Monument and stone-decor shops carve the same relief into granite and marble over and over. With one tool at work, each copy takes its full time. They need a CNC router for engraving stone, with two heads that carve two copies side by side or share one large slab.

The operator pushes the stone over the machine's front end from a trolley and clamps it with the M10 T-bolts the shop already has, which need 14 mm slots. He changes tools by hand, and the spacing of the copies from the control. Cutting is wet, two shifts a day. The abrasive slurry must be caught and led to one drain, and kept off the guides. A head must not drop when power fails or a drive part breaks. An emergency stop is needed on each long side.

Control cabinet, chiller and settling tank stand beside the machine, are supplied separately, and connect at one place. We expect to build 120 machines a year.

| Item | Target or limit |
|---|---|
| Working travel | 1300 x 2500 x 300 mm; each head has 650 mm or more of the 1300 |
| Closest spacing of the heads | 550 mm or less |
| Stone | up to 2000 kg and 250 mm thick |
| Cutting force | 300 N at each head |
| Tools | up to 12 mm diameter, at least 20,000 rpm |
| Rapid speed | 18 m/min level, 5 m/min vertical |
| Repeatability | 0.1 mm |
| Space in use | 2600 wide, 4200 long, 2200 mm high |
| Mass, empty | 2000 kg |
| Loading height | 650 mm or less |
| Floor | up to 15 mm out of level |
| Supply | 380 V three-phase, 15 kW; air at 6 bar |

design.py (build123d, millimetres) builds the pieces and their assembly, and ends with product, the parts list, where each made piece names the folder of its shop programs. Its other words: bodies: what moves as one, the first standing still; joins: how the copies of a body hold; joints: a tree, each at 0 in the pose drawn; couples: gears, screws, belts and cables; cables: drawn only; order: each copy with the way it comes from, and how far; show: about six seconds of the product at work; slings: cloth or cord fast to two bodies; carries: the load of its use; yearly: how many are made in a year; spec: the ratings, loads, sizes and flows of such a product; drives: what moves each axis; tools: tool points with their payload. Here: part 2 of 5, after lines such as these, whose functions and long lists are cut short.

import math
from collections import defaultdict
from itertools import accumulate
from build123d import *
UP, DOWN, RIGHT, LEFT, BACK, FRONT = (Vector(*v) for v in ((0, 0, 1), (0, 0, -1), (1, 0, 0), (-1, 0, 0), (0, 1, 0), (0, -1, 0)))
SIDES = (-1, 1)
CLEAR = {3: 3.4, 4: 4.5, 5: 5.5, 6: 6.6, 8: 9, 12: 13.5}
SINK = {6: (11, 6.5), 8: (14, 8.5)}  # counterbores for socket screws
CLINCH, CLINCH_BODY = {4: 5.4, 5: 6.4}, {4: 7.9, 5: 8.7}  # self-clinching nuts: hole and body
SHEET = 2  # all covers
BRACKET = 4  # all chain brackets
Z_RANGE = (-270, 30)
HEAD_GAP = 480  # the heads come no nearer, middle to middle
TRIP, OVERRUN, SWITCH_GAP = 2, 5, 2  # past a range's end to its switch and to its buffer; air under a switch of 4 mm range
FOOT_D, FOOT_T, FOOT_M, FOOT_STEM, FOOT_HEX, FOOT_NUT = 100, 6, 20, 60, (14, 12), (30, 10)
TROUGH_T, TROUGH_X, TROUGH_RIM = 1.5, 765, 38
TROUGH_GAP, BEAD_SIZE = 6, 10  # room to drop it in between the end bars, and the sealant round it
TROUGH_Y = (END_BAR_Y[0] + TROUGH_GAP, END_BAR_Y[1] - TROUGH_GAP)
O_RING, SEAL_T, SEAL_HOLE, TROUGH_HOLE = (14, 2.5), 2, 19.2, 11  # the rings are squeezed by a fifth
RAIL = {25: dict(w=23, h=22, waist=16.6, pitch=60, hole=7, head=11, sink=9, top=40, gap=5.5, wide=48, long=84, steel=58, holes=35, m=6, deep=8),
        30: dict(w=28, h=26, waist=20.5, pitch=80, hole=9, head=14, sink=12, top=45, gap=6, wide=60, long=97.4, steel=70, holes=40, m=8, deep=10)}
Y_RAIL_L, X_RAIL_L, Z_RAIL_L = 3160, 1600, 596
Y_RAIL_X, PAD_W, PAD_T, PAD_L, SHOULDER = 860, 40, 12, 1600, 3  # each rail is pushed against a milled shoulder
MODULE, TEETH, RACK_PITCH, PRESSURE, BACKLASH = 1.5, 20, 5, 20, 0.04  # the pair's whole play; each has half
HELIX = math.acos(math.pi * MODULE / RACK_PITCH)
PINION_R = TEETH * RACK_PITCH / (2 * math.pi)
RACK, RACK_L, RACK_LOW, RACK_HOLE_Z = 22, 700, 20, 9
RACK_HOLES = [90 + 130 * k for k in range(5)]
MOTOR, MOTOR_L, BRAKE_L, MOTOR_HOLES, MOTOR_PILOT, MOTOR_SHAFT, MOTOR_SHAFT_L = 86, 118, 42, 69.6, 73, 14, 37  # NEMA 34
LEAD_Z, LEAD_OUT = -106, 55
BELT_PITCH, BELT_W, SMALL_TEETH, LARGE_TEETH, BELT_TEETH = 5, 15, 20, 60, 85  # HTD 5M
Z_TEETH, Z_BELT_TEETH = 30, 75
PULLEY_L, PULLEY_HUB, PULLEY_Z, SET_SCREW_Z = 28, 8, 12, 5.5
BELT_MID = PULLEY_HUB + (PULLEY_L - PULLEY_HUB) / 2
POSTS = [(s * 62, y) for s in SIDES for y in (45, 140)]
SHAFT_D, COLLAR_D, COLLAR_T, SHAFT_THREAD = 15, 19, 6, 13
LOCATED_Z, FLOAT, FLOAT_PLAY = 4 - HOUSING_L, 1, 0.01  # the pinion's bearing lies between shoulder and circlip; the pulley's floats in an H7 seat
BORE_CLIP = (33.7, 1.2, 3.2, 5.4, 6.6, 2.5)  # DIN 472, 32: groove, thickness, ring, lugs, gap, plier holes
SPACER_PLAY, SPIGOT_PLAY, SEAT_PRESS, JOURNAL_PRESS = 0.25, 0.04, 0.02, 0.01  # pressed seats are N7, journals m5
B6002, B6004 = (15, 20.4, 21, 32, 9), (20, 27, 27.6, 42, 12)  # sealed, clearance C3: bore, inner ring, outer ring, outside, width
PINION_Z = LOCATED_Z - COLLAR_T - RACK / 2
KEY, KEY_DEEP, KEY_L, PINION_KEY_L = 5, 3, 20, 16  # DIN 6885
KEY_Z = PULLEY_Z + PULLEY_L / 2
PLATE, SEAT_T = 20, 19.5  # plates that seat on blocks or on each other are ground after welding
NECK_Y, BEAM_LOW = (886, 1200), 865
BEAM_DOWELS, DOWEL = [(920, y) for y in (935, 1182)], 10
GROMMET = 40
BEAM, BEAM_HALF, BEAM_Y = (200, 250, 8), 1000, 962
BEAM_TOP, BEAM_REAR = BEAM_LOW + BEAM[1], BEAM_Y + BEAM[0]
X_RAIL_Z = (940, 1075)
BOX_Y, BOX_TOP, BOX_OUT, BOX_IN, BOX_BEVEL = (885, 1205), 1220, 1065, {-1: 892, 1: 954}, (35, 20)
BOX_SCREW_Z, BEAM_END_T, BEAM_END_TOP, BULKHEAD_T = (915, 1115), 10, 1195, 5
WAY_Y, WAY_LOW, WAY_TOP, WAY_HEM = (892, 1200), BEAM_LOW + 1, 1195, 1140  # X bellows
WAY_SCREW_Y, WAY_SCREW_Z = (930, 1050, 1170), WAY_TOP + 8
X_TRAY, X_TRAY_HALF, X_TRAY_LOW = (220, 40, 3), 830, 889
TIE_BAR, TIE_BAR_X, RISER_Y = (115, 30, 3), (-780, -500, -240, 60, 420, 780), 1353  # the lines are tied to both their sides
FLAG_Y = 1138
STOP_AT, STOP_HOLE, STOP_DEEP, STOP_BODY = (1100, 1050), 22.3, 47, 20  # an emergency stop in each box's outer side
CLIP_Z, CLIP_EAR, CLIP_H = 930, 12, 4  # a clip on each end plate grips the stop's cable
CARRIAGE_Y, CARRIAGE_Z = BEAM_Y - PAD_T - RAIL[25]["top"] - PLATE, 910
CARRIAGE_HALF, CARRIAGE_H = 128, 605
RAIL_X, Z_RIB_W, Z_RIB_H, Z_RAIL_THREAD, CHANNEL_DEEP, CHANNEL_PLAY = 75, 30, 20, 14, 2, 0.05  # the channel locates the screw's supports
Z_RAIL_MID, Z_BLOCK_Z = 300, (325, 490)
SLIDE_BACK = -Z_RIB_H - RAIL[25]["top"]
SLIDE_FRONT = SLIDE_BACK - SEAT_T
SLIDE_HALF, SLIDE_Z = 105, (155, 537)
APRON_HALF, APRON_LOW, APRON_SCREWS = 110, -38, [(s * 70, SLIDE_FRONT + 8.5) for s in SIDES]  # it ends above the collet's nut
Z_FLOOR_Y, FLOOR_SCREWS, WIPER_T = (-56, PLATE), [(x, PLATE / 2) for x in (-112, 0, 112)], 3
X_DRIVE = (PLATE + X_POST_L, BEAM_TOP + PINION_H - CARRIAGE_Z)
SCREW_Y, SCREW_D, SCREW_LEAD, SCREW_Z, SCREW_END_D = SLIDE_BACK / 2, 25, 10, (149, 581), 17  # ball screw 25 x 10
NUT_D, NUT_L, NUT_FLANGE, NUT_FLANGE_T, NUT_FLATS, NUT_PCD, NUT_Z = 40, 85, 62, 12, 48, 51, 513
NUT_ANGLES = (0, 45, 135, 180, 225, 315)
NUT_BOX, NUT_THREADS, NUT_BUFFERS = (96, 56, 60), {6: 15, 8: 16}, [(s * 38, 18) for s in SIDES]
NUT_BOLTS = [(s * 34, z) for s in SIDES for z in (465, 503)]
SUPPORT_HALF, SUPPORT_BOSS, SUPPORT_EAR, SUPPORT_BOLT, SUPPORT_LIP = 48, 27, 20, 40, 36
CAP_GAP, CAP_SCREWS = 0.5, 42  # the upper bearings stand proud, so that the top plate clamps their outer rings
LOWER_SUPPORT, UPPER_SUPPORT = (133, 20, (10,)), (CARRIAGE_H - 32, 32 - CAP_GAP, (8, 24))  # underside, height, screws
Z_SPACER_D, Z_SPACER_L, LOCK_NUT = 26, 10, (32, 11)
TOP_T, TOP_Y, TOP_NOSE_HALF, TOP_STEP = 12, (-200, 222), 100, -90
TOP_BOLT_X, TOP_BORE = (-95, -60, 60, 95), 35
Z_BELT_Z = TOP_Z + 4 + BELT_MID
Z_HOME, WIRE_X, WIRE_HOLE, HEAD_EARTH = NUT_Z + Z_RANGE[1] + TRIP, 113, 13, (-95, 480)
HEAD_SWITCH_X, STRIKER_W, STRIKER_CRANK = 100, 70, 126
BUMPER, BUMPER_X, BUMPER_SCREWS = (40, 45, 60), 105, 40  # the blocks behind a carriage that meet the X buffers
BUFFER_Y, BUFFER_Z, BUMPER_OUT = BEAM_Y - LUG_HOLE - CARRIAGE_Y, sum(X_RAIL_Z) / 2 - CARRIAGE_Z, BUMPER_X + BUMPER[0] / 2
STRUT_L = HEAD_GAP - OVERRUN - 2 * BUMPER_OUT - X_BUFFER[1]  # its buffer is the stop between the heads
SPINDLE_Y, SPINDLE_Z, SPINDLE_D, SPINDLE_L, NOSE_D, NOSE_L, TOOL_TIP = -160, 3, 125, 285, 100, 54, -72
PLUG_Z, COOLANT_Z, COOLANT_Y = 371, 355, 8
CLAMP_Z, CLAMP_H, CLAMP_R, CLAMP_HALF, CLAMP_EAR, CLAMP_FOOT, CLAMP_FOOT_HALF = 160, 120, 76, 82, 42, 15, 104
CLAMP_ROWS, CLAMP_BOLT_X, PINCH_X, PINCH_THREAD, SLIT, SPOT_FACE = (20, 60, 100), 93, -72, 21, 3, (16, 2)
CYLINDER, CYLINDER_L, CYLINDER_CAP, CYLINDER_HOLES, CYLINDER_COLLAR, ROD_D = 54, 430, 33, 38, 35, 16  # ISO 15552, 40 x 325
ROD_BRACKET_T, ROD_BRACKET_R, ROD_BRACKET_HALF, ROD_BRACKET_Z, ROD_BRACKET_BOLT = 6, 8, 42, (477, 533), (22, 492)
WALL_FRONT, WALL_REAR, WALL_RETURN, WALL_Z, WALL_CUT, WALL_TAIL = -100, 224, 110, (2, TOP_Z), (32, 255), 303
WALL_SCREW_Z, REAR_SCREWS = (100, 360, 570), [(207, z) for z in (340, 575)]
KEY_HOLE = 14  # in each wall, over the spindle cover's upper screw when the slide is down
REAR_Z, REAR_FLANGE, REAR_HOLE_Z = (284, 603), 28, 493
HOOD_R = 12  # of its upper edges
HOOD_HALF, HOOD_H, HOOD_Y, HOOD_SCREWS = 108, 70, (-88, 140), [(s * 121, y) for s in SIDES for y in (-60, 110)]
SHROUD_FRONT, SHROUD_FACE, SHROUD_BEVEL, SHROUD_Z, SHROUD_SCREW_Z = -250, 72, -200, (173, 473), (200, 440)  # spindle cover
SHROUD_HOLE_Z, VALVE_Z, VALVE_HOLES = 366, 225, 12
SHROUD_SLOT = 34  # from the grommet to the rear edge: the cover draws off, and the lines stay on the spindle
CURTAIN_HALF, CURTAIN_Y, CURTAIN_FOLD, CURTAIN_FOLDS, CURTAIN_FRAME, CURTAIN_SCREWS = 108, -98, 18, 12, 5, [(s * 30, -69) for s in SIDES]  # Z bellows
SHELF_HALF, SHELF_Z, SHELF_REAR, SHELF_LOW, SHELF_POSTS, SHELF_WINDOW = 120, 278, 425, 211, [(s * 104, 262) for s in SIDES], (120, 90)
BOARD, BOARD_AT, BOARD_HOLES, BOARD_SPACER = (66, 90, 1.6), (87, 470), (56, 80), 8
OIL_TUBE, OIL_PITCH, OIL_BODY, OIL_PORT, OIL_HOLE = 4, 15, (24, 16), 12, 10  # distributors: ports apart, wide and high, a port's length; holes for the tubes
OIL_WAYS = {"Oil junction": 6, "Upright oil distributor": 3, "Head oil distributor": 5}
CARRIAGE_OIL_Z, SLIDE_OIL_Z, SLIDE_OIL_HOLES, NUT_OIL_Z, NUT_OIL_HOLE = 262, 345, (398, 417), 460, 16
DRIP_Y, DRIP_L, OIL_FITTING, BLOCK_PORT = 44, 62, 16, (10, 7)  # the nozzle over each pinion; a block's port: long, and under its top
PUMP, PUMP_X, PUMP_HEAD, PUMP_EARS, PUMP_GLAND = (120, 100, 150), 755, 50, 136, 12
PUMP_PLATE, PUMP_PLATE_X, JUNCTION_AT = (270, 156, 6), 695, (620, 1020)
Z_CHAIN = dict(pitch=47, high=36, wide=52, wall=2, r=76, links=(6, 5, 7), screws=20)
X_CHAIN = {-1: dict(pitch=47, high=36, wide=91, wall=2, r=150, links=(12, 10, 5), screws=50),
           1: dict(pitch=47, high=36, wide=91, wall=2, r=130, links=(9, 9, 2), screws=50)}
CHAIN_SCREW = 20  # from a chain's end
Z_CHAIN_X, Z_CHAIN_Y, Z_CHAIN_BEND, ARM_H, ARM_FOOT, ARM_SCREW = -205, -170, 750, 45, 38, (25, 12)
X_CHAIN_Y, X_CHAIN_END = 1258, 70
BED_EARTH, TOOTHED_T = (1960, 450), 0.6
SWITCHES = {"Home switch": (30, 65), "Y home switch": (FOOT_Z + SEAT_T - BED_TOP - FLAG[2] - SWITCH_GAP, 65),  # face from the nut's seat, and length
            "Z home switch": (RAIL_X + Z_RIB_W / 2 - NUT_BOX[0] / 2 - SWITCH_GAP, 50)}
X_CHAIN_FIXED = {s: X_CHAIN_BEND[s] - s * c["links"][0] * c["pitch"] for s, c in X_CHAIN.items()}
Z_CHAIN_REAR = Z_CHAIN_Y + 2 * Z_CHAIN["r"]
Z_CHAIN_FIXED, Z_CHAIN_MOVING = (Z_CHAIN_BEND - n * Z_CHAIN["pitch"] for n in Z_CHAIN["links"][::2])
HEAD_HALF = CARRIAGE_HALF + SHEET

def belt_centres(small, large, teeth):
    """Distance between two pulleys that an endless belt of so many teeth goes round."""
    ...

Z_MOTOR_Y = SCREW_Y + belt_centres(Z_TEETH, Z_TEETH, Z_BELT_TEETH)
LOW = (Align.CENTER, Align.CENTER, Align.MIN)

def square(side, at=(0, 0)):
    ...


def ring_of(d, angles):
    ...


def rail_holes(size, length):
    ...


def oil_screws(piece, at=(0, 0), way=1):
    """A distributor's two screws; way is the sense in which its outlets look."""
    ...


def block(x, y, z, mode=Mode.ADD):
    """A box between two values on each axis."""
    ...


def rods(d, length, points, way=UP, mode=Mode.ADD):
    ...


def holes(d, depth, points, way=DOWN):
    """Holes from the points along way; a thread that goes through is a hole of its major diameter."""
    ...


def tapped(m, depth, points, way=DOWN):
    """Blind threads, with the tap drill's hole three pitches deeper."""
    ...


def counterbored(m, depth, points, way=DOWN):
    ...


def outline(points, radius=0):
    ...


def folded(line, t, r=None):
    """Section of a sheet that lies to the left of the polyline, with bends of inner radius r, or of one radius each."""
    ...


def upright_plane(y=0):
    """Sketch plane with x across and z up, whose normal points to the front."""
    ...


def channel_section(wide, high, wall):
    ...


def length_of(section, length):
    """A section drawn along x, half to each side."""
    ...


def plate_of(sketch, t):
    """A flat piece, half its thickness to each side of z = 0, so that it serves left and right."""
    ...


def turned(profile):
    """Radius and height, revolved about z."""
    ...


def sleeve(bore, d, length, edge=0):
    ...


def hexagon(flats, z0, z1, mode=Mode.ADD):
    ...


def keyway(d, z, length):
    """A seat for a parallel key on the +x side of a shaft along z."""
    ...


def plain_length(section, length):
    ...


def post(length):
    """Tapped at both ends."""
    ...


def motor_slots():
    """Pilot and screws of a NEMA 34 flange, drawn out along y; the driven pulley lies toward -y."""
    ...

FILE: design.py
def make_tie_bar():
    with BuildPart() as bar:
        Box(*TIE_BAR)
    return bar.part


def make_x_chain_tray():
    with BuildPart() as tray:
        length_of(channel_section(*X_TRAY), 2 * X_TRAY_HALF)
        lane = X_CHAIN_Y - BEAM_REAR - X_TRAY[0] / 2
        holes(CLEAR[5], X_TRAY[2], [(X_CHAIN_FIXED[s] + s * CHAIN_SCREW, lane + e * X_CHAIN[s]["screws"] / 2, X_TRAY[2]) for s in SIDES for e in SIDES])
    return tray.part


PUMP_SCREWS = [(PUMP_X + s * PUMP_EARS / 2, X_TRAY_LOW + PUMP[2] - PUMP_HEAD) for s in SIDES]


def make_pump_plate():
    """Stands on the tray's rear flange: the oil pump hangs behind it, the junction on its front. x across the bed, y up."""
    with BuildPart() as plate:
        with BuildSketch():
            RectangleRounded(*PUMP_PLATE[:2], 5, align=(Align.CENTER, Align.MIN))
        extrude(amount=PUMP_PLATE[2])
        holes(5, PUMP_PLATE[2], [(x - PUMP_PLATE_X, z - X_TRAY_LOW, 0) for x, z in PUMP_SCREWS + oil_screws("Oil junction", JUNCTION_AT, -1)], UP)
    return plate.part


BOX_MID, BOX_HALF = sum(BOX_Y) / 2, (BOX_Y[1] - BOX_Y[0]) / 2 - SHEET


def make_beam_end_plate():
    """x along the bed from the box's middle, y up from the beam's underside."""
    with BuildPart() as end:
        Box(2 * BOX_HALF, BEAM_END_TOP - BEAM_LOW, BEAM_END_T, align=(Align.CENTER, Align.MIN, Align.CENTER))
        for s in SIDES:
            tapped(5, 10, [(s * BOX_HALF, z - BEAM_LOW, 0) for z in BOX_SCREW_Z], LEFT * s)
        holes(5, BEAM_END_T, [(STOP_AT[0] + CLIP_EAR - BOX_MID, CLIP_Z - BEAM_LOW, BEAM_END_T / 2)])
    return end.part


def make_bulkhead():
    """Straddles the beam, closes a box and carries an X bellows."""
    with BuildPart() as wall:
        with BuildSketch():
            Rectangle(2 * BOX_HALF, BOX_TOP - SHEET - BEAM_LOW, align=(Align.CENTER, Align.MIN))
            with Locations((BEAM_Y + BEAM[0] / 2 - BOX_MID, 0)):
                RectangleRounded(BEAM[0] + 0.6, 2 * BEAM[1], 2 * BEAM[2] - 1, mode=Mode.SUBTRACT)
        extrude(amount=BULKHEAD_T / 2, both=True)
        holes(5, BULKHEAD_T, [(y - BOX_MID, WAY_SCREW_Z - BEAM_LOW, BULKHEAD_T / 2) for y in WAY_SCREW_Y])
    return wall.part


def box_edge(s):
    """Outer side, bevel and top of a beam box, from its lower outer corner."""
    high = BOX_TOP - BEAM_LOW
    return [(0, 0), (0, high - BOX_BEVEL[1]), (-BOX_BEVEL[0], high), (BOX_IN[s] - BOX_OUT, high)]


def box_wrap(s):
    with BuildPart() as wrap:
        plate_of(folded(box_edge(s), SHEET), 2 * BOX_HALF)
        holes(STOP_HOLE, SHEET, [(0, STOP_AT[1] - BEAM_LOW, s * (BOX_MID - STOP_AT[0]))], LEFT)
    return wrap.part


def box_face(s):
    with BuildPart() as face:
        plate_of(outline(box_edge(s) + [(BOX_IN[s] - BOX_OUT, 0)], 2), SHEET)
        holes(CLEAR[5], SHEET, [(BEAM_HALF + BEAM_END_T / 2 - BOX_OUT, z - BEAM_LOW, SHEET / 2) for z in BOX_SCREW_Z])
    return face.part


def make_box_wrap_left():
    return box_wrap(-1)


def make_box_wrap_right():
    return box_wrap(1)


def make_box_face_left():
    return box_face(-1)


def make_box_face_right():
    return box_face(1)


# ---- Head: plates and covers are drawn about the head's origin ----

X_BLOCKS = [(s * RAIL_X, z - CARRIAGE_Z) for s in SIDES for z in X_RAIL_Z]
Z_BLOCKS = [(s * RAIL_X, z) for s in SIDES for z in Z_BLOCK_Z]
X_BLOCK_SCREWS, Z_BLOCK_SCREWS = ([p for at in blocks for p in square(RAIL[25]["holes"], at)] for blocks in (X_BLOCKS, Z_BLOCKS))
Z_RAIL_SCREWS = [(s * RAIL_X, Z_RAIL_MID + z) for s in SIDES for z in rail_holes(25, Z_RAIL_L)]
X_POSTS = [(x, X_DRIVE[1] + y) for x, y in POSTS]
BUMPER_BOLTS = [(s * BUMPER_X, BUFFER_Z + e * BUMPER_SCREWS / 2) for s in SIDES for e in SIDES]
BOARD_SCREWS = [(BOARD_AT[0] + a * BOARD_HOLES[0] / 2, BOARD_AT[1] + b * BOARD_HOLES[1] / 2) for a in SIDES for b in SIDES]
CLAMP_BOLTS = [(s * CLAMP_BOLT_X, CLAMP_Z + z) for s in SIDES for z in CLAMP_ROWS]
SHROUD_HALF = SLIDE_HALF + SHEET
FRONT_VALVE_SCREWS, SIDE_VALVE_SCREWS = ([(middle + s * VALVE_HOLES, VALVE_Z) for s in SIDES] for middle in (0, SPINDLE_Y))
MOVING_ARM = (-SHROUD_HALF, Z_CHAIN_Y + Z_CHAIN["high"] / 2, Z_CHAIN_MOVING)
FIXED_ARM = (-HEAD_HALF, Z_CHAIN_REAR + Z_CHAIN["high"] / 2, Z_CHAIN_FIXED)
X_HOME, HEAD_SWITCH = (0, FLAG_Y + 2 - CARRIAGE_Y), (HEAD_SWITCH_X, X_CHAIN_Y - CARRIAGE_Y)


def support_screws(support):
    return [(s * SUPPORT_BOLT, support[0] + z) for s in SIDES for z in support[2]]


def arm_screws(arm):
    return [(arm[1] + ARM_SCREW[0], arm[2] + ARM_H / 2 + e * ARM_SCREW[1]) for e in SIDES]


def shelf_holes(s):
    """For the chain of the head on side s; the striker takes the pair that the right head leaves free."""
    return [(s * (X_CHAIN_END + CHAIN_SCREW), X_CHAIN_Y - CARRIAGE_Y + e * X_CHAIN[s]["screws"] / 2) for e in SIDES]


def wall_nuts(s):
    return [(y - CARRIAGE_Y, WAY_SCREW_Z - CARRIAGE_Z) for y in WAY_SCREW_Y] + (arm_screws(FIXED_ARM) if s < 0 else [])


def on_face(y, points):
    return [(x, y, z) for x, z in points]


def on_side(x, points):
    return [(x, y, z) for y, z in points]


def on_level(z, points):
    return [(x, y, z) for x, y in points]


def make_carriage_plate():
    """Both rail seats, the left rail's shoulder and the supports' channel are milled in one set-up. The X blocks' screws come out beside the rails."""
    high, channel = (0, CARRIAGE_H), SUPPORT_HALF + CHANNEL_PLAY / 2
    with BuildPart() as plate:
        block((-CARRIAGE_HALF, CARRIAGE_HALF), (0, PLATE), high)
        for s in SIDES:
            block((s * RAIL_X - Z_RIB_W / 2, s * RAIL_X + Z_RIB_W / 2), (-Z_RIB_H, 0), high)
        block((-RAIL_X - Z_RIB_W / 2, -RAIL_X - RAIL[25]["w"] / 2), (-Z_RIB_H - SHOULDER, -Z_RIB_H), high)
        block((-channel, channel), (0, CHANNEL_DEEP), high, Mode.SUBTRACT)
        holes(SINK[8][0], Z_RIB_H + SHOULDER, on_face(0, X_BLOCK_SCREWS + X_POSTS), FRONT)
        counterbored(6, PLATE, on_face(0, X_BLOCK_SCREWS), BACK)
        counterbored(8, PLATE, on_face(0, X_POSTS + SHELF_POSTS + BUMPER_BOLTS), BACK)
        tapped(6, Z_RAIL_THREAD, on_face(-Z_RIB_H, Z_RAIL_SCREWS), BACK)
        holes(6, PLATE, on_face(0, support_screws(LOWER_SUPPORT) + support_screws(UPPER_SUPPORT)), BACK)
        holes(12, Z_RIB_W, [(RAIL_X + Z_RIB_W / 2, -Z_RIB_H / 2, Z_HOME)], LEFT)  # M12 x 1 for the home switch
        tapped(5, 11, on_face(PLATE, oil_screws("Head oil distributor", (0, CARRIAGE_OIL_Z), -1)), FRONT)
        holes(WIRE_HOLE, PLATE, [(WIRE_X, 0, Z_HOME)], BACK)
        tapped(3, 8, on_face(PLATE, BOARD_SCREWS), FRONT)
        tapped(5, 12, on_face(PLATE, [HEAD_EARTH]), FRONT)
        tapped(8, 20, [(x, PLATE / 2, CARRIAGE_H) for x in TOP_BOLT_X])
        tapped(5, 10, on_level(0, FLOOR_SCREWS), UP)
        for s in SIDES:
            tapped(5, 10, [(s * CARRIAGE_HALF, PLATE / 2, z) for z in WALL_SCREW_Z], LEFT * s)
    return plate.part


def make_buffer_block():
    """Stands on the carriage's back; x across the bed, y up. The cross hole takes the strut's screw."""
    with BuildPart() as part:
        Box(BUMPER[0], BUMPER[2], BUMPER[1], align=LOW)
        tapped(8, 16, [(0, e * BUMPER_SCREWS / 2, 0) for e in SIDES], UP)
        holes(CLEAR[8], BUMPER[0], [(BUMPER[0] / 2, 0, BUFFER_Y - PLATE)], LEFT)
    return part.part


def make_buffer_strut():
    return post(STRUT_L)


def make_shelf_post():
    return post(WALL_REAR - PLATE)


def make_slide_plate():
    """Of steel, since the spindle hangs below its blocks; ground on both faces."""
    with BuildPart() as plate:
        block((-SLIDE_HALF, SLIDE_HALF), (SLIDE_FRONT, SLIDE_BACK), SLIDE_Z)
        counterbored(6, SEAT_T, on_face(SLIDE_FRONT, Z_BLOCK_SCREWS), BACK)
        counterbored(8, SEAT_T, on_face(SLIDE_FRONT, NUT_BOLTS), BACK)
        holes(8, SEAT_T, on_face(SLIDE_FRONT, CLAMP_BOLTS + [(s * ROD_BRACKET_BOLT[0], ROD_BRACKET_BOLT[1]) for s in SIDES]), BACK)
        holes(5, SEAT_T, on_face(SLIDE_FRONT, oil_screws("Head oil distributor", (0, SLIDE_OIL_Z))), BACK)
        holes(OIL_HOLE, SEAT_T, [(s * RAIL_X, SLIDE_FRONT, z) for s in SIDES for z in SLIDE_OIL_HOLES], BACK)
        holes(NUT_OIL_HOLE, SEAT_T, [(0, SLIDE_FRONT, NUT_OIL_Z)], BACK)
        tapped(5, 10, on_level(SLIDE_Z[1], CURTAIN_SCREWS))
        tapped(5, 10, on_level(SLIDE_Z[0], APRON_SCREWS), UP)
        for s in SIDES:
            tapped(5, 10, [(s * SLIDE_HALF, SLIDE_BACK - PLATE / 2, z) for z in SHROUD_SCREW_Z], LEFT * s)
    return plate.part


def make_z_apron():
    """Hangs under the slide, in front of the Z rails. Origin at its heel, flush with the slide's back."""
    with BuildPart() as apron:
        length_of(folded([(0, APRON_LOW - SLIDE_Z[0]), (0, 0), (1 - SEAT_T, 0)], SHEET), 2 * APRON_HALF)
        holes(CLEAR[5], SHEET, on_level(0, [(x, y - SLIDE_BACK) for x, y in APRON_SCREWS]))
    return apron.part


def make_z_floor():
    """Closes the carriage's underside behind the apron."""
    with BuildPart() as floor:
        block((-CARRIAGE_HALF, CARRIAGE_HALF), Z_FLOOR_Y, (-SHEET, 0))
        holes(CLEAR[5], SHEET, on_level(0, FLOOR_SCREWS))
    return floor.part


def make_z_wiper():
    """Glued under the floor while it is pressed against the apron's back; drawn just clear of it."""
    with BuildPart() as wiper:
        block((-APRON_HALF, APRON_HALF), (SLIDE_BACK + 0.1, SLIDE_BACK + 20), (-SHEET - WIPER_T, -SHEET))
    return wiper.part


def screw_support(support, seat_d, seat, capped):
    """About the ball screw's axis, with its foot toward +y."""
    _, high, rows = support
    foot = CHANNEL_DEEP - SCREW_Y
    half = [(SUPPORT_BOSS, -SUPPORT_BOSS), (SUPPORT_BOSS, foot - SUPPORT_EAR), (SUPPORT_HALF, foot - SUPPORT_EAR), (SUPPORT_HALF, foot)]
    with BuildPart() as part:
        with BuildSketch() as plan:
            add(outline(half + [(-x, y) for x, y in half[::-1]]))
            fillet([v for v in plan.vertices() if abs(v.X) < SUPPORT_HALF - 1 and v.Y > 0], 6.5)
            fillet(plan.vertices().group_by(Axis.Y)[0], 4)
        extrude(amount=high)
        holes(SUPPORT_LIP, high, [(0, 0, high)])
        holes(seat_d, seat, [(0, 0, high)])
        holes(CLEAR[6], SUPPORT_EAR, [(s * SUPPORT_BOLT, foot, z) for s in SIDES for z in rows], FRONT)
        if capped:
            tapped(5, 15, on_level(high, square(CAP_SCREWS)))
    return part.part


def make_lower_support():
    """The 6004 floats in a 42 H7 seat."""
    return screw_support(LOWER_SUPPORT, B6004[3] + FLOAT_PLAY, LOWER_SUPPORT[1], False)


def make_upper_support():
    """The 7004 pair is pressed into a 42 N7 seat."""
    return screw_support(UPPER_SUPPORT, B6004[3] - SEAT_PRESS, 2 * B6004[4] - CAP_GAP, True)


def make_screw_spacer():
    return sleeve(B6004[0] + SPACER_PLAY, Z_SPACER_D, Z_SPACER_L, 0.3)


def make_nut_housing():
    """About the ball screw's axis; the nut's flange seats on z = 0. Its buffers meet the supports, and its right side is the home switch's flag."""
    wide, deep, high = NUT_BOX
    front = SLIDE_BACK - SCREW_Y
    with BuildPart() as housing:
        block((-wide / 2, wide / 2), (front, front + deep), (-high, 0))
        holes(NUT_D, high, [(0, 0, 0)])
        tapped(6, NUT_THREADS[6], on_level(0, ring_of(NUT_PCD, NUT_ANGLES) + NUT_BUFFERS))
        tapped(6, NUT_THREADS[6], on_level(-high, NUT_BUFFERS), UP)
        tapped(8, NUT_THREADS[8], [(x, front, z - NUT_Z) for x, z in NUT_BOLTS], BACK)
        holes(6, -front, [(0, front, NUT_OIL_Z - NUT_Z)], BACK)  # oil port
    return housing.part


def make_top_plate():
    """Clamps the upper bearings, and carries the Z motor and the cylinder."""
    half = [(TOP_NOSE_HALF, TOP_Y[0]), (TOP_NOSE_HALF, TOP_STEP), (CARRIAGE_HALF, TOP_STEP), (CARRIAGE_HALF, TOP_Y[1])]
    with BuildPart() as plate:
        with BuildSketch():
            add(outline(half + [(-x, y) for x, y in half[::-1]], 7))
            add(Pos(0, Z_MOTOR_Y) * motor_slots(), mode=Mode.SUBTRACT)
        extrude(amount=TOP_T)
        holes(TOP_BORE, TOP_T, [(0, SCREW_Y, TOP_T)])
        holes(CYLINDER_COLLAR + 0.1, TOP_T, [(0, SPINDLE_Y, TOP_T)])
        holes(CLEAR[6], TOP_T, on_level(TOP_T, square(CYLINDER_HOLES, (0, SPINDLE_Y))))
        holes(CLEAR[8], TOP_T, [(x, PLATE / 2, TOP_T) for x in TOP_BOLT_X])
        holes(CLEAR[5], TOP_T, on_level(TOP_T, CURTAIN_SCREWS + square(CAP_SCREWS, (0, SCREW_Y))))
        holes(5, TOP_T, on_level(TOP_T, HOOD_SCREWS))
    return plate.part


def clamp_section(stock=0):
    """About the spindle's axis, with its back toward +y."""
    back = SLIDE_FRONT - SPINDLE_Y
    ear, foot = -CLAMP_EAR - SPOT_FACE[1], back - CLAMP_FOOT - SPOT_FACE[1]
    half = [(CLAMP_HALF, ear), (CLAMP_HALF, foot), (CLAMP_FOOT_HALF, foot), (CLAMP_FOOT_HALF, back + stock)]
    with BuildSketch() as section:
        add(outline(half + [(-x, y) for x, y in half[::-1]]))
        Circle(CLAMP_R)
        fillet([v for v in section.vertices() if -CLAMP_R < v.Y < back - 1 and v.X], 4)
    return section.sketch


def make_spindle_clamp():
    back = SLIDE_FRONT - SPINDLE_Y
    bolts, pinch = [(s * CLAMP_BOLT_X, back - CLAMP_FOOT, z) for s in SIDES for z in CLAMP_ROWS], [(PINCH_X, -CLAMP_EAR, z) for z in CLAMP_ROWS]
    with BuildPart() as clamp:
        extrude(clamp_section(), amount=CLAMP_H, dir=UP)
        holes(SPINDLE_D, CLAMP_H, [(0, 0, CLAMP_H)])  # 125 H7
        holes(SPOT_FACE[0], 3 * SPOT_FACE[1], bolts + pinch, FRONT)
        holes(CLEAR[8], CLAMP_FOOT, bolts, BACK)
        holes(CLEAR[8], CLAMP_EAR, pinch, BACK)
        tapped(8, PINCH_THREAD, [(PINCH_X, 0, z) for z in CLAMP_ROWS], BACK)
        block((-CLAMP_HALF, 0), (-SLIT / 2, SLIT / 2), (0, CLAMP_H), Mode.SUBTRACT)
    return clamp.part


def make_rod_bracket():
    """Origin at its heel, on the slide."""
    low, rod = ROD_BRACKET_Z[0] - ROD_BRACKET_Z[1], SPINDLE_Y - SLIDE_FRONT
    with BuildPart() as bracket:
        length_of(folded([(0, low), (0, 0), (rod - 22, 0)], ROD_BRACKET_T, ROD_BRACKET_R), 2 * ROD_BRACKET_HALF)
        holes(CLEAR[12], ROD_BRACKET_T, [(0, rod, 0)])  # the rod finds its own place in this hole
        holes(CLEAR[8], ROD_BRACKET_T, [(s * ROD_BRACKET_BOLT[0], 0, ROD_BRACKET_BOLT[1] - ROD_BRACKET_Z[1]) for s in SIDES], FRONT)
    return bracket.part


def head_wall(s):
    """Its cut-out clears the beam; its tail carries an X bellows."""
    x, tail = s * HEAD_HALF, WAY_Y[1] - CARRIAGE_Y
    with BuildPart() as wall:
        extrude(Plane.XY.offset(WALL_Z[0]) * folded([(s * WALL_RETURN, WALL_FRONT), (x, WALL_FRONT), (x, tail)][::s], SHEET), amount=WALL_Z[1] - WALL_Z[0], dir=UP)
        block((0, x), (WALL_CUT[0], tail), (0, WALL_CUT[1]), Mode.SUBTRACT)
        block((0, x), (WALL_REAR, tail), (WALL_TAIL, WALL_Z[1]), Mode.SUBTRACT)
        holes(CLEAR[5], SHEET, on_side(x, [(PLATE / 2, z) for z in WALL_SCREW_Z] + REAR_SCREWS), LEFT * s)
        holes(CLINCH[5], SHEET, on_side(x, wall_nuts(s)), LEFT * s)
        holes(KEY_HOLE, SHEET, [(x, SLIDE_BACK - PLATE / 2, SHROUD_SCREW_Z[1] + Z_RANGE[0])], LEFT * s)
    return wall.part


def make_head_wall_left():
    return head_wall(-1)


def make_head_wall_right():
    return head_wall(1)


def make_rear_cover():
    """It draws back over the shelf, for the X belt and the board."""
    x, y = CARRIAGE_HALF, WALL_REAR
    with BuildPart() as cover:
        extrude(Plane.XY.offset(REAR_Z[0]) * folded([(x, y - REAR_FLANGE), (x, y), (-x, y), (-x, y - REAR_FLANGE)], SHEET), amount=REAR_Z[1] - REAR_Z[0], dir=UP)
        holes(CLINCH[5], 2 * x, on_side(x, REAR_SCREWS), LEFT)
        holes(GROMMET, SHEET, [(0, y, REAR_HOLE_Z)], FRONT)
    return cover.part


def make_chain_shelf():
    """On two posts from the carriage. It takes an X chain along, on or under it; the lines rise through its window, and its leg guards the pulley."""
    lane, top = X_CHAIN_Y - CARRIAGE_Y, SHELF_Z + BRACKET
    with BuildPart() as shelf:
        length_of(folded([(SHELF_REAR, top), (WALL_REAR, top), (WALL_REAR, SHELF_LOW)], BRACKET), 2 * SHELF_HALF)
        with BuildSketch(Plane.XY.offset(SHELF_Z)):
            with Locations((0, lane)):
                RectangleRounded(*SHELF_WINDOW, 8)
        extrude(amount=BRACKET, mode=Mode.SUBTRACT)
        holes(CLEAR[8], BRACKET, on_face(WALL_REAR, SHELF_POSTS), BACK)
        holes(CLEAR[5], BRACKET, on_level(top, shelf_holes(-1) + shelf_holes(1)))
        holes(12, BRACKET, on_level(top, [X_HOME, HEAD_SWITCH]))  # M12 x 1 for the switches
    return shelf.part


def make_striker():
    """On the right head's shelf. Its blade runs under the left head's switch if the heads come too near."""
    top = SHELF_Z + BRACKET
    blade, tip = top - SWITCHES["Home switch"][0] - SWITCH_GAP - BRACKET, HEAD_SWITCH_X + TRIP - HEAD_GAP
    with BuildPart() as striker:
        crank = folded([(tip, blade), (-STRIKER_CRANK, blade), (-STRIKER_CRANK, top), (-X_CHAIN_END - 8, top)], BRACKET)
        extrude(upright_plane(HEAD_SWITCH[1]) * crank, amount=STRIKER_W / 2, both=True, dir=BACK)
        holes(CLEAR[5], BRACKET, on_level(top, shelf_holes(-1)), UP)
    return striker.part


def make_hood():
    """Origin on the top plate."""
    half = [(CARRIAGE_HALF, 0), (HOOD_HALF - SHEET, 0), (HOOD_HALF - SHEET, HOOD_H - SHEET)]
    section = folded([(-x, z) for x, z in half] + half[::-1], SHEET, [SHEET, HOOD_R - SHEET, HOOD_R - SHEET, SHEET])
    with BuildPart() as hood:
        extrude(upright_plane(HOOD_Y[0] + SHEET) * section, amount=HOOD_Y[1] - HOOD_Y[0] - 2 * SHEET, dir=BACK)
        holes(CLEAR[5], SHEET, on_level(SHEET, HOOD_SCREWS))
    return hood.part


def make_hood_end():
    with BuildPart() as end:
        with BuildSketch() as flat:
            Rectangle(2 * HOOD_HALF, HOOD_H, align=(Align.CENTER, Align.MIN))
            fillet(flat.vertices().group_by(Axis.Y)[-1], HOOD_R)
        extrude(amount=SHEET)
    return end.part


def shroud_edge(rear):
    half = [(SHROUD_FACE, SHROUD_FRONT), (SHROUD_HALF, SHROUD_BEVEL), (SHROUD_HALF, rear)]
    return [(-x, y) for x, y in half[::-1]] + half


def make_spindle_cover():
    """Both sides have the nuts for a valve, so that it suits either head."""
    with BuildPart() as cover:
        extrude(Plane.XY.offset(SHROUD_Z[0]) * folded(shroud_edge(SLIDE_BACK - 1), SHEET), amount=SHROUD_Z[1] - SHROUD_Z[0], dir=UP)
        holes(CLEAR[5], 2 * SHROUD_HALF, [(SHROUD_HALF, SLIDE_BACK - PLATE / 2, z) for z in SHROUD_SCREW_Z], LEFT)
        holes(CLINCH[4], 2 * SHROUD_HALF, on_side(SHROUD_HALF, SIDE_VALVE_SCREWS), LEFT)
        holes(CLINCH[4], SHEET, on_face(SHROUD_FRONT, FRONT_VALVE_SCREWS), BACK)
        holes(CLINCH[5], SHEET, on_side(-SHROUD_HALF, arm_screws(MOVING_ARM)), RIGHT)
        holes(GROMMET, SHEET, [(-SHROUD_HALF, SPINDLE_Y, SHROUD_HOLE_Z)], RIGHT)
        block((-SHROUD_HALF, -SLIDE_HALF), (SPINDLE_Y, SLIDE_BACK), (SHROUD_HOLE_Z - SHROUD_SLOT / 2, SHROUD_HOLE_Z + SHROUD_SLOT / 2), Mode.SUBTRACT)
    return cover.part


def make_spindle_cover_lid():
    with BuildPart() as lid:
        extrude(outline(shroud_edge(SLIDE_FRONT - 1), 2 * SHEET), amount=SHEET, dir=UP)
    return lid.part


def chain_arm(arm):
    """Holds one end of a Z chain. Origin at its heel."""
    chain = Z_CHAIN_X - arm[0]
    with BuildPart() as part:
        extrude(folded([(chain - Z_CHAIN["wide"] / 2, 0), (0, 0), (0, ARM_FOOT)], BRACKET), amount=ARM_H, dir=UP)
        holes(CLEAR[5], BRACKET, [(0, y - arm[1], z - arm[2]) for y, z in arm_screws(arm)], LEFT)
        holes(CLEAR[5], BRACKET, [(chain + s * Z_CHAIN["screws"] / 2, 0, CHAIN_SCREW) for s in SIDES], BACK)
    return part.part


def make_moving_chain_arm():
    return chain_arm(MOVING_ARM)


def make_fixed_chain_arm():
    return chain_arm(FIXED_ARM)


def make_sensor_board():
    with BuildPart() as board:
        Box(*BOARD, align=LOW)
        with GridLocations(*BOARD_HOLES, 2, 2):
            Hole(3.2 / 2)
    return board.part


# ---- Bought parts ----

def make_cap_screw(m, length):
    """ISO 4762."""
    head, key = {3: (5.5, 2.5), 5: (8.5, 4), 6: (10, 5), 8: (13, 6), 12: (18, 10)}[m]
    with BuildPart() as screw:
        turned([(0, -length), (m / 2 - 0.5, -length), (m / 2, 0.5 - length), (m / 2, 0), (head / 2, 0), (head / 2, 0.9 * m), (head / 2 - 0.1 * m, m), (0, m)])
        hexagon(key, 0.45 * m, m, Mode.SUBTRACT)
    return screw.part


def make_button_screw(m, length):
    """ISO 7380."""
    head, high, key = {4: (7.6, 2.2, 2.5), 5: (9.5, 2.75, 3)}[m]
    with BuildPart() as screw:
        turned([(0, -length), (m / 2 - 0.5, -length), (m / 2, 0.5 - length), (m / 2, 0), (head / 2, 0), (head / 2, 0.15 * high), (0.4 * head, 0.6 * high), (0.22 * head, high), (0, high)])
        hexagon(key, 0.3 * high, high, Mode.SUBTRACT)
    return screw.part


def make_set_screw():
    """ISO 4026 M4 x 5."""
    with BuildPart() as screw:
        turned([(0, -5), (1.5, -5), (2, -4.5), (2, 0), (0, 0)])
        hexagon(2, -2, 0, Mode.SUBTRACT)
    return screw.part


def make_axle_bolt():
    """ISO 4017 M8 x 60."""
    with BuildPart() as bolt:
        hexagon(13, 0, 5.3)
        rods(8, 60, [(0, 0, 0)], DOWN)
    return bolt.part


def make_nut(m, flats, high, collar=0):
    with BuildPart() as nut:
        hexagon(flats, 0, high)
        if collar:
            rods(flats - 1, collar, [(0, 0, high)])
        holes(m, high + collar, [(0, 0, 0)], UP)
    return nut.part


def make_clinch_nut(m):
    with BuildPart() as nut:
        turned([(m / 2, -0.9), (CLINCH[m] / 2, -0.9), (CLINCH[m] / 2, 0), (CLINCH_BODY[m] / 2, 0), (CLINCH_BODY[m] / 2, 2), (m / 2, 2)])
    return nut.part


def make_dowel():
    with BuildPart() as pin:
        Cylinder(DOWEL / 2, 36, align=LOW)
        chamfer(pin.edges().filter_by(GeomType.CIRCLE), 1)
    return pin.part


def make_key(length):
    with BuildPart() as key:
        with BuildSketch():
            SlotOverall(length, KEY)
        extrude(amount=KEY)
        chamfer(key.faces().sort_by(Axis.Z)[0].edges() + key.faces().sort_by(Axis.Z)[-1].edges(), 0.3)
    return key.part


def make_levelling_foot():
    """Turned by the hexagon on top."""
    with BuildPart() as foot:
        Cylinder(FOOT_D / 2, FOOT_T, align=LOW)
        rods(FOOT_M, FOOT_STEM, [(0, 0, FOOT_T)])
        hexagon(FOOT_HEX[0], FOOT_T + FOOT_STEM, FOOT_T + FOOT_STEM + FOOT_HEX[1])
    return foot.part

def make_rim_sealant():
    """A fillet between the trough's rim and a side beam; along x, with the beam toward -y."""
    return plain_length(outline([(0, 0), (BEAD_SIZE, 0), (0, BEAD_SIZE)]), TROUGH_Y[1] - TROUGH_Y[0])


def make_end_sealant():
    with BuildPart() as bead:
        Box(2 * TROUGH_X, TROUGH_GAP, 2 * BEAD_SIZE, align=(Align.CENTER, Align.CENTER, Align.MAX))
    return bead.part


def make_buffer(d, length, m, stud):
    with BuildPart() as buffer:
        Cylinder(d / 2, length, align=LOW)
        fillet(buffer.edges().sort_by(Axis.Z)[-1], 1)
        rods(m, stud, [(0, 0, 0)], DOWN)
    return buffer.part


def make_grommet(panel, pierced=()):
    """Open, or with a membrane that is pierced for each cable and keeps slurry and fingers out."""
    r, bore, lip = GROMMET / 2, 32, 2.2
    with BuildPart() as grommet:
        turned([(bore / 2, lip), (r + 3, lip), (r + 4, 0), (r, 0), (r, -panel), (r + 4, -panel), (r + 3, -panel - lip), (bore / 2, -panel - lip)])
        if pierced:
            rods(bore, lip, [(0, 0, 0)])
        for x, d in pierced:
            holes(d, lip, [(x, 0, lip)])
    return grommet.part


def make_o_ring():
    with BuildPart() as ring:
        Torus(sum(O_RING) / 2, O_RING[1] / 2)
    return ring.part


LUG_PALM, LUG_TUBE, LUG_END = 1.7, 4.8, 15.75


def make_earth_lug():
    """Its wire leaves along +x."""
    with BuildPart() as lug:
        Cylinder(4.25, LUG_PALM, align=LOW)
        block((0, 10), (-2.2, 2.2), (0, LUG_PALM))
        rods(LUG_TUBE, 7, [(LUG_END, 0, LUG_TUBE / 2 + 0.05)], LEFT)
        holes(3.1, 5, [(LUG_END, 0, LUG_TUBE / 2)], LEFT)
        holes(5.3, LUG_PALM, [(0, 0, LUG_PALM)])
    return lug.part


def make_toothed_washer():
    """DIN 6797 A, M5, as pressed flat."""
    with BuildPart() as washer:
        with BuildSketch():
            Circle(5)
            Circle(5.3 / 2, mode=Mode.SUBTRACT)
            with PolarLocations(5, 8):
                Rectangle(2.2, 1.4, mode=Mode.SUBTRACT)
        extrude(amount=TOOTHED_T)
    return washer.part


def oil_ports(piece):
    """A distributor's inlet, then its outlets: each port's mouth, and the way it looks."""
    count, reach, mid = OIL_WAYS[piece], OIL_BODY[0] / 2 + OIL_PORT, OIL_BODY[1] / 2
    return [(Vector(0, -reach, mid), FRONT)] + [(Vector((k - (count - 1) / 2) * OIL_PITCH, reach, mid), BACK) for k in range(count)]


def make_oil_distributor(piece):
    """Lies on z = 0, with its outlets toward +y."""
    count, (wide, high) = OIL_WAYS[piece], OIL_BODY
    with BuildPart() as part:
        Box((count + 1) * OIL_PITCH, wide, high, align=LOW)
        for mouth, way in oil_ports(piece):
            rods(9, OIL_PORT, [mouth], -way)
            holes(OIL_TUBE, OIL_PORT, [mouth], -way)
            holes(2.5, OIL_PORT + wide / 2 + 1, [mouth], -way)
        holes(4, count * OIL_PITCH - 10, [(5 - count * OIL_PITCH / 2, 0, high / 2)], RIGHT)  # gallery
        holes(CLEAR[5], high, on_level(high, oil_screws(piece)))
    return part.part


def make_oil_fitting():
    """Push-in, M6."""
    with BuildPart() as fitting:
        hexagon(10, 0, 4)
        rods(9.8, OIL_FITTING, [(0, 0, 0)])
        rods(6, 5, [(0, 0, 0)], DOWN)
        holes(3, OIL_FITTING + 5, [(0, 0, OIL_FITTING)])
        holes(OIL_TUBE, OIL_FITTING - 2, [(0, 0, OIL_FITTING)])
    return fitting.part


def make_drip_nozzle():
    """Seats on z = 0; its tube goes in at the top, and its spout looks along +y."""
    with BuildPart() as nozzle:
        hexagon(10, 0, 5)
        rods(8, DRIP_L, [(0, 0, 0)])
        rods(6, 8, [(0, 0, 0)], DOWN)
        rods(4, 15, [(0, 0, -PINION_Z)], BACK)
        holes(OIL_TUBE, 10, [(0, 0, DRIP_L)])
        holes(2.5, DRIP_L + PINION_Z + 2, [(0, 0, DRIP_L)])
        holes(1.5, 15, [(0, 0, -PINION_Z)], BACK)
    return nozzle.part


def make_oil_pump():
    """Stands on z = 0, with its back on y = 0: tank below; motor, timer, filler and outlet on top; gland on the right."""
    wide, deep, high = PUMP
    with BuildPart() as pump:
        with BuildSketch():
            RectangleRounded(wide, deep, 10, align=(Align.CENTER, Align.MIN))
        extrude(amount=high)
        block((10 - wide / 2, wide / 2 - 10), (4, deep - 4), (3, high - PUMP_HEAD), Mode.SUBTRACT)
        block((-PUMP_EARS / 2 - 7, PUMP_EARS / 2 + 7), (0, 3), (high - PUMP_HEAD - 10, high - PUMP_HEAD + 10))
        holes(CLEAR[5], 3, [(x - PUMP_X, 0, z - X_TRAY_LOW) for x, z in PUMP_SCREWS], BACK)
        rods(36, 14, [(wide / 4, deep / 2, high)])  # filler cap
        rods(9, OIL_PORT, [(-wide / 4, deep / 2, high)])
        holes(OIL_TUBE, PUMP_HEAD + OIL_PORT, [(-wide / 4, deep / 2, high + OIL_PORT)])
        rods(15, PUMP_GLAND, [(wide / 2, deep / 2, high - PUMP_HEAD / 2)], RIGHT)
    return pump.part


def make_cable_clip():
    """Its cable lies along x."""
    with BuildPart() as clip:
        rods(7.8, 10, [(-5, 0, CLIP_H)], RIGHT)
        block((-5, 5), (0, CLIP_EAR + 5), (0, 2))
        holes(5, 10, [(-5, 0, CLIP_H)], RIGHT)
        holes(CLEAR[5], 2, [(0, CLIP_EAR, 2)])
    return clip.part


def rail_section(size, play=0.0):
    r = RAIL[size]
    w, n, h = r["w"] / 2 + play, r["waist"] / 2 + play, r["h"]
    half = [(w, 0), (w, 0.45 * h), (n, 0.58 * h), (n, 0.68 * h), (w, 0.8 * h), (w, 0.95 * h + play), (w - 0.05 * h, h + play)]
    return outline(half + [(-y, z) for y, z in half[::-1]])


def make_rail(size, length):
    r = RAIL[size]
    with BuildPart() as rail:
        length_of(rail_section(size), length)
        with Locations(*[(x, 0, r["h"]) for x in rail_holes(size, length)]):
            CounterBoreHole(r["hole"] / 2, r["head"] / 2, r["sink"], r["h"])
    return rail.part


def make_ball_block(size):
    r = RAIL[size]
    with BuildPart() as part:
        with Locations((0, 0, r["gap"])):
            Box(r["steel"], r["wide"], r["top"] - r["gap"], align=LOW)
            Box(r["long"], r["wide"] - 2, r["top"] - r["gap"] - 2, align=LOW)  # end caps with wipers
        rods(8, BLOCK_PORT[0], [(r["long"] / 2, 0, r["top"] - BLOCK_PORT[1])], RIGHT)  # oil inlet, for a 4 mm tube
        holes(OIL_TUBE, BLOCK_PORT[0], [(r["long"] / 2, 0, r["top"] - BLOCK_PORT[1])], RIGHT)
        extrude(Plane.YZ * rail_section(size, 0.15), amount=r["long"], both=True, dir=RIGHT, mode=Mode.SUBTRACT)
        holes(r["m"], r["deep"], on_level(r["top"], square(r["holes"])))
    return part.part


FLANK = math.tan(math.radians(PRESSURE)) / math.cos(HELIX)  # slope of a tooth, square to the pinion's axis


def make_rack():
    """Teeth up, a gap in the middle of its width at each whole pitch; the ends are cut along the teeth."""
    root, slant = RACK - 2.25 * MODULE, math.tan(HELIX)
    tip_half, root_half = ((RACK_PITCH - BACKLASH) / 4 + FLANK * d for d in (-MODULE, 1.25 * MODULE))
    teeth = [((k + 0.5) * RACK_PITCH + a, z) for k in range(RACK_L // RACK_PITCH) for a, z in ((-root_half, root), (-tip_half, RACK), (tip_half, RACK), (root_half, root))]
    side = [(x - slant * RACK / 2, -RACK / 2, z) for x, z in [(0, 0), (0, root), *teeth, (RACK_L, root), (RACK_L, 0)]]
    with BuildPart() as rack:
        add(Solid.extrude(Face(Wire.make_polygon(side)), (slant * RACK, RACK, 0)))
        counterbored(6, RACK, [(x, RACK / 2, RACK_HOLE_Z) for x in RACK_HOLES], FRONT)
    return rack.part


def keyed_bore(d, z0, z1):
    holes(d, z1 - z0, [(0, 0, z1)])
    block((0, d / 2 + 2.3), (-KEY / 2, KEY / 2), (z0, z1), Mode.SUBTRACT)


def make_pinion():
    """About its middle, with a tooth straight down."""
    alpha = math.atan(FLANK)
    base, twist = PINION_R * math.cos(alpha), math.degrees(RACK * math.tan(HELIX) / PINION_R)
    involute = lambda a: math.tan(a) - a
    half = lambda r: (RACK_PITCH - BACKLASH) / 4 / PINION_R + involute(alpha) - involute(math.acos(min(base / r, 1)))
    radii = [PINION_R + MODULE * k for k in (-1.25, -0.6, 0, 0.5, 1)]
    spot = lambda r, a: (r * math.cos(a), r * math.sin(a), -RACK / 2)
    middles = [math.radians(twist / 2 - 90) + 2 * math.pi * k / TEETH for k in range(TEETH)]
    flanks = [[spot(r, a + s * half(r)) for r in radii[::-s]] for a in middles for s in SIDES]
    edge = Wire([e for a, b in zip(flanks, flanks[1:] + flanks[:1]) for e in (Edge.make_spline(a), Edge.make_line(a[-1], b[0]))])
    with BuildPart() as pinion:
        add(Solid.extrude_linear_with_rotation(Face(edge), (0, 0, -RACK / 2), (0, 0, RACK), -twist))
        keyed_bore(SHAFT_D, -RACK / 2, RACK / 2)
    return pinion.part


def belt_line(small, large, teeth):
    """A point s along a belt's pitch line and h outside it; the large pulley is at the origin, the small one on +y."""
    r1, r2, c = large * BELT_PITCH / (2 * math.pi), small * BELT_PITCH / (2 * math.pi), belt_centres(small, large, teeth)
    a = math.asin((r1 - r2) / c)
    run, wrap = c * math.cos(a), r2 * (math.pi - 2 * a)

    def point(s, h):
        if s < run:
            return (r1 + h) * math.cos(a) - s * math.sin(a), (r1 + h) * math.sin(a) + s * math.cos(a)
        if s < run + wrap:
            return (r2 + h) * math.cos(t := a + (s - run) / r2), c + (r2 + h) * math.sin(t)
        if s < 2 * run + wrap:
            x, y = point(2 * run + wrap - s, h)
            return -x, y
        return (r1 + h) * math.cos(t := math.pi - a + (s - 2 * run - wrap) / r1), (r1 + h) * math.sin(t)

    return point, run, wrap


def make_belt(small, large, teeth):
    """One tooth lies on top of the small pulley."""
    point, run, wrap = belt_line(small, large, teeth)
    whole, top, tooth = teeth * BELT_PITCH, run + wrap / 2, [(-1.5, -0.6), (-1.2, -1.7), (-0.55, -2.45), (0.55, -2.45), (1.2, -1.7), (1.5, -0.6), (2.5, -0.57)]
    inside = [point((top + k * BELT_PITCH + u) % whole, h) for k in range(teeth) for u, h in tooth]
    a, b, c, d, e, f = (point(s, 1.17) for s in (0, run, top, run + wrap, 2 * run + wrap, top + whole / 2))
    with BuildPart() as belt:
        with BuildSketch():
            with BuildLine():
                Line(a, b)
                ThreePointArc(b, c, d)
                Line(d, e)
                ThreePointArc(e, f, a)
            make_face()
            add(Face(Wire.make_polygon(inside)), mode=Mode.SUBTRACT)
        extrude(amount=BELT_W / 2, both=True)
    return belt.part


PULLEYS = {"Large pulley": (LARGE_TEETH, SHAFT_D, 30, 3), "Small pulley": (SMALL_TEETH, MOTOR_SHAFT, 28, 0),  # teeth, bore, hub, first groove
           "Z motor pulley": (Z_TEETH, MOTOR_SHAFT, 30, 6), "Z screw pulley": (Z_TEETH, SCREW_END_D, 32, 0)}


def make_pulley(teeth, bore, hub, first):
    """HTD 5M, flanged, with a set screw over its key; first is the angle of a groove from the keyway."""
    r = teeth * BELT_PITCH / (2 * math.pi) - 0.62
    groove = [(-1.7, 0), (-1.5, -1.4), (-0.8, -2.16), (0.8, -2.16), (1.5, -1.4), (1.7, 0)]
    edge = [((r + h) * math.cos(a := math.radians(first + 360 * k / teeth) + u / r), (r + h) * math.sin(a), PULLEY_HUB) for k in range(teeth) for u, h in groove]
    with BuildPart() as pulley:
        add(Solid.extrude(Face(Wire.make_polygon(edge)), (0, 0, PULLEY_L - PULLEY_HUB)))
        rods(2 * r + 4.6, 1.5, [(0, 0, PULLEY_HUB), (0, 0, PULLEY_L - 1.5)])
        rods(hub, PULLEY_HUB, [(0, 0, 0)])
        keyed_bore(bore, 0, PULLEY_L)
        holes(4, hub / 2, [(hub / 2, 0, SET_SCREW_Z)], LEFT)
    return pulley.part


def make_motor_body(length):
    """NEMA 34 stepper: flange on z = 0, leads toward -y. What is longer than the motor is its brake."""
    with BuildSketch() as plan:
        Rectangle(MOTOR, MOTOR)
        chamfer(plan.vertices(), 6)
    with BuildSketch() as ways:  # for screw heads and key
        with PolarLocations(MOTOR_HOLES / math.sqrt(2) + 15, 4, 45):
            SlotCenterToCenter(30, 14)
    with BuildPart() as motor:
        extrude(plan.sketch, amount=-length)
        extrude(Plane.XY.offset(-9) * ways.sketch, amount=-length, mode=Mode.SUBTRACT)
        rods(MOTOR_PILOT, 2, [(0, 0, 0)])
        holes(6.5, 9, on_level(0, square(MOTOR_HOLES)))
        holes(MOTOR_SHAFT + 0.2, length - 2, [(0, 0, 2)])
        holes(52, MOTOR_L - 40, [(0, 0, -17)])  # the stator's bore
        rods(16, LEAD_OUT - MOTOR / 2, [(0, -MOTOR / 2, LEAD_Z)], FRONT)  # keyed plug
    return motor.part


def make_motor_rotor():
    with BuildPart() as rotor:
        rods(MOTOR_SHAFT, MOTOR_SHAFT_L + MOTOR_L - 6, [(0, 0, MOTOR_SHAFT_L)], DOWN)
        chamfer(rotor.edges().sort_by(Axis.Z)[-1], 0.8)
        rods(51.4, MOTOR_L - 40.4, [(0, 0, -17.2)], DOWN)
        keyway(MOTOR_SHAFT, KEY_Z, KEY_L)
    return rotor.part


def make_ball_screw():
    """From its lower shoulder; journals 20 k5 for 6004 and 7004, an M20 x 1 thread and a keyed end."""
    long, j, wide = SCREW_Z[1] - SCREW_Z[0], B6004[0] / 2, B6004[4]
    neck, top = Z_BELT_Z - (PULLEY_L - BELT_MID) - SCREW_Z[0], Z_BELT_Z + BELT_MID - SCREW_Z[0]
    with BuildPart() as screw:
        turned([(0, -16), (j - 0.5, -16), (j, -15.5), (j, -wide - 1.3), (j - 0.5, -wide - 1.3), (j - 0.5, -wide), (j, -wide), (j, 0), (SCREW_D / 2, 0), (SCREW_D / 2, long), (j, long), (j, neck),
                (SCREW_END_D / 2, neck), (SCREW_END_D / 2, top - 0.5), (SCREW_END_D / 2 - 0.5, top), (0, top)])
        keyway(SCREW_END_D, top - PULLEY_L / 2, KEY_L)
    return screw.part


def make_ball_nut():
    """Its flange seats on z = 0, the body hangs below."""
    with BuildPart() as nut:
        Cylinder(NUT_FLANGE / 2, NUT_FLANGE_T, align=LOW)
        Box(NUT_FLANGE, NUT_FLATS, NUT_FLANGE_T, align=LOW, mode=Mode.INTERSECT)
        rods(NUT_D, NUT_L - NUT_FLANGE_T, [(0, 0, 0)], DOWN)
        holes(CLEAR[6], NUT_FLANGE_T, on_level(NUT_FLANGE_T, ring_of(NUT_PCD, NUT_ANGLES)))
        holes(SCREW_D + 0.4, NUT_L, [(0, 0, NUT_FLANGE_T)])
        holes(3, NUT_D / 2, [(0, 0, NUT_OIL_Z - NUT_Z)], FRONT)  # oil hole
    return nut.part


def make_lock_nut():
    with BuildPart() as nut:
        add(sleeve(B6004[0], *LOCK_NUT, 1))
        with PolarLocations(LOCK_NUT[0] / 2, 4):
            Box(4, 4, LOCK_NUT[1], align=LOW, mode=Mode.SUBTRACT)
    return nut.part


CIRCLIP = (19, 1.2, 2.6, 4, 3.6, 2)  # DIN 471, 20: groove, thickness, ring, lugs, gap, plier holes


def make_circlip():
    groove, t, ring, lug, gap, hole = CIRCLIP
    inner, across = groove / 2, gap / 2 + lug / 2
    with BuildPart() as clip:
        with BuildSketch() as flat:
            with Locations((0, 0.2 * ring)):
                Circle(inner + 0.8 * ring)
            with Locations((-across, -0.6 * inner), (across, -0.6 * inner)):
                Rectangle(lug, inner + lug, align=(Align.CENTER, Align.MAX))
            Circle(inner + lug, mode=Mode.INTERSECT)
            Circle(inner, mode=Mode.SUBTRACT)
            Rectangle(gap, inner + 2 * lug, align=(Align.CENTER, Align.MAX), mode=Mode.SUBTRACT)
            fillet(flat.vertices(), 0.15 * ring)
            with Locations(*[(s * across, -math.sqrt((inner + lug - hole) ** 2 - across**2)) for s in SIDES]):
                Circle(hole / 2, mode=Mode.SUBTRACT)
        extrude(amount=t)
    return clip.part


def make_bore_circlip():
    groove, t, ring, lug, gap, hole = BORE_CLIP
    outer, across = groove / 2, gap / 2 + hole
    reach = outer - lug + hole  # of the plier holes
    turn = math.asin(across / reach)
    with BuildPart() as clip:
        with BuildSketch() as flat:
            Circle(outer + ring)
            with Locations((0, -0.2 * ring)):
                Circle(outer - 0.8 * ring, mode=Mode.SUBTRACT)
            with Locations(Rot(0, 0, math.degrees(turn)) * Pos(-gap / 4, -outer)):
                Rectangle(2 * hole + gap / 2, 2 * lug)
            mirror(about=Plane.YZ)
            Circle(outer, mode=Mode.INTERSECT)
            Rectangle(gap, groove, align=(Align.CENTER, Align.MAX), mode=Mode.SUBTRACT)
            fillet(flat.vertices(), 0.2 * ring)
            with Locations(*[(s * across, -reach * math.cos(turn)) for s in SIDES]):
                Circle(hole / 2, mode=Mode.SUBTRACT)
        extrude(amount=t)
    return clip.part


SPINDLE_TOP, COLLET_Z = NOSE_L + SPINDLE_L, -30
FRONT_BEARINGS, REAR_BEARINGS = (40, 68, 15, 12), (25, 52, 15, 275)  # pairs of 7008 and 7205: bore, outside, width, height


def make_spindle_housing():
    """From the nose's face: labyrinth cap, bearing seats, water jacket, and the plug and fittings on its rear face."""
    r, n, top = SPINDLE_D / 2, NOSE_D / 2, SPINDLE_TOP
    with BuildPart() as housing:
        turned([(20.3, 0), (n - 3, 0), (n, 3), (n, NOSE_L), (r - 3, NOSE_L), (r, NOSE_L + 3), (r, top - 1), (r - 1, top), (0, top), (0, top - 8), (26, top - 8), (26, 262), (50, 262), (50, 70), (34, 70), (34, 12), (20.3, 12)])
        revolve(Plane.XZ * outline([(54, 80), (59, 80), (59, 285), (54, 285)]), Axis.Z, mode=Mode.SUBTRACT)
        rods(26, PLUG_Z + 11 - top, [(8, 0, top)])
        rods(20, 42, [(8, 0, PLUG_Z)], LEFT)
        rods(13, COOLANT_Z + 7 - top, [(-40, s * COOLANT_Y, top) for s in SIDES])
        rods(11, 18, [(-40, s * COOLANT_Y, COOLANT_Z) for s in SIDES], LEFT)
    return housing.part


def make_spindle_stator():
    with BuildPart() as stator:
        turned([(32, 78), (45, 78), (45, 102), (50, 102), (50, 232), (45, 232), (45, 256), (32, 256), (32, 232), (28, 232), (28, 102), (32, 102)])
    return stator.part


def make_spindle_bearings(pair):
    bore, d, wide, z = pair
    with BuildPart() as bearings:
        with Locations((0, 0, z), (0, 0, z + wide)):
            add(sleeve(bore + 0.1, d, wide, 0.6))
    return bearings.part


def make_spindle_shaft():
    """With its cage rotor."""
    with BuildPart() as shaft:
        turned([(0, COLLET_Z), (16, COLLET_Z), (16, -3), (20, -3), (20, 42.1), (23, 42.1), (23, 102), (27.5, 102), (27.5, 232), (16, 232), (16, 274.9), (12.5, 274.9), (12.5, 312), (0, 312)])
        for s in SIDES:
            block((s * 13.5, s * 17), (-16, 16), (-17, -5), Mode.SUBTRACT)  # spanner flats
    return shaft.part


def make_collet_clamp():
    """ER25, M32 x 1.5, with its collet for a 6 mm shank."""
    with BuildPart() as nut:
        turned([(3, -48), (15, -48), (21, -42), (21, -18), (16, -18), (16, COLLET_Z), (3, COLLET_Z)])
        with Locations((0, 0, -48)):
            with PolarLocations(21, 6):
                Box(6, 5, 14, align=LOW, mode=Mode.SUBTRACT)
    return nut.part


def make_engraving_bit():
    with BuildPart() as bit:
        turned([(0, TOOL_TIP), (0.3, TOOL_TIP), (3, TOOL_TIP + 9), (3, COLLET_Z), (0, COLLET_Z)])
    return bit.part


PORTS = (CYLINDER_CAP / 2, CYLINDER_L - CYLINDER_CAP / 2)
PORT = 13.16  # G1/4


def make_cylinder_barrel():
    """Stands on its front cap, ports toward -y."""
    with BuildPart() as barrel:
        with BuildSketch(Plane.XY, Plane.XY.offset(CYLINDER_L - CYLINDER_CAP)):
            RectangleRounded(CYLINDER, CYLINDER, 5)
        extrude(amount=CYLINDER_CAP)
        with BuildSketch(Plane.XY.offset(CYLINDER_CAP)):
            Circle(23)
            with Locations(*square(CYLINDER_HOLES)):
                Circle(6.5)  # lobes for the tie screws
        extrude(amount=CYLINDER_L - 2 * CYLINDER_CAP)
        rods(CYLINDER_COLLAR, 21, [(0, 0, 0)], DOWN)
        holes(40, CYLINDER_L - 2 * CYLINDER_CAP, [(0, 0, CYLINDER_CAP)], UP)
        holes(ROD_D + 0.2, CYLINDER_CAP + 21, [(0, 0, CYLINDER_CAP)])
        holes(6, 16, on_level(0, square(CYLINDER_HOLES)), UP)
        holes(PORT, 10, [(0, -CYLINDER / 2, z) for z in PORTS], BACK)
        for z, way in zip(PORTS, (UP, DOWN)):
            holes(4, 5, [(0, -17, z)], BACK)
            holes(4.5, CYLINDER_CAP / 2 + 1, [(0, -13, z - way.Z)], way)
    return barrel.part
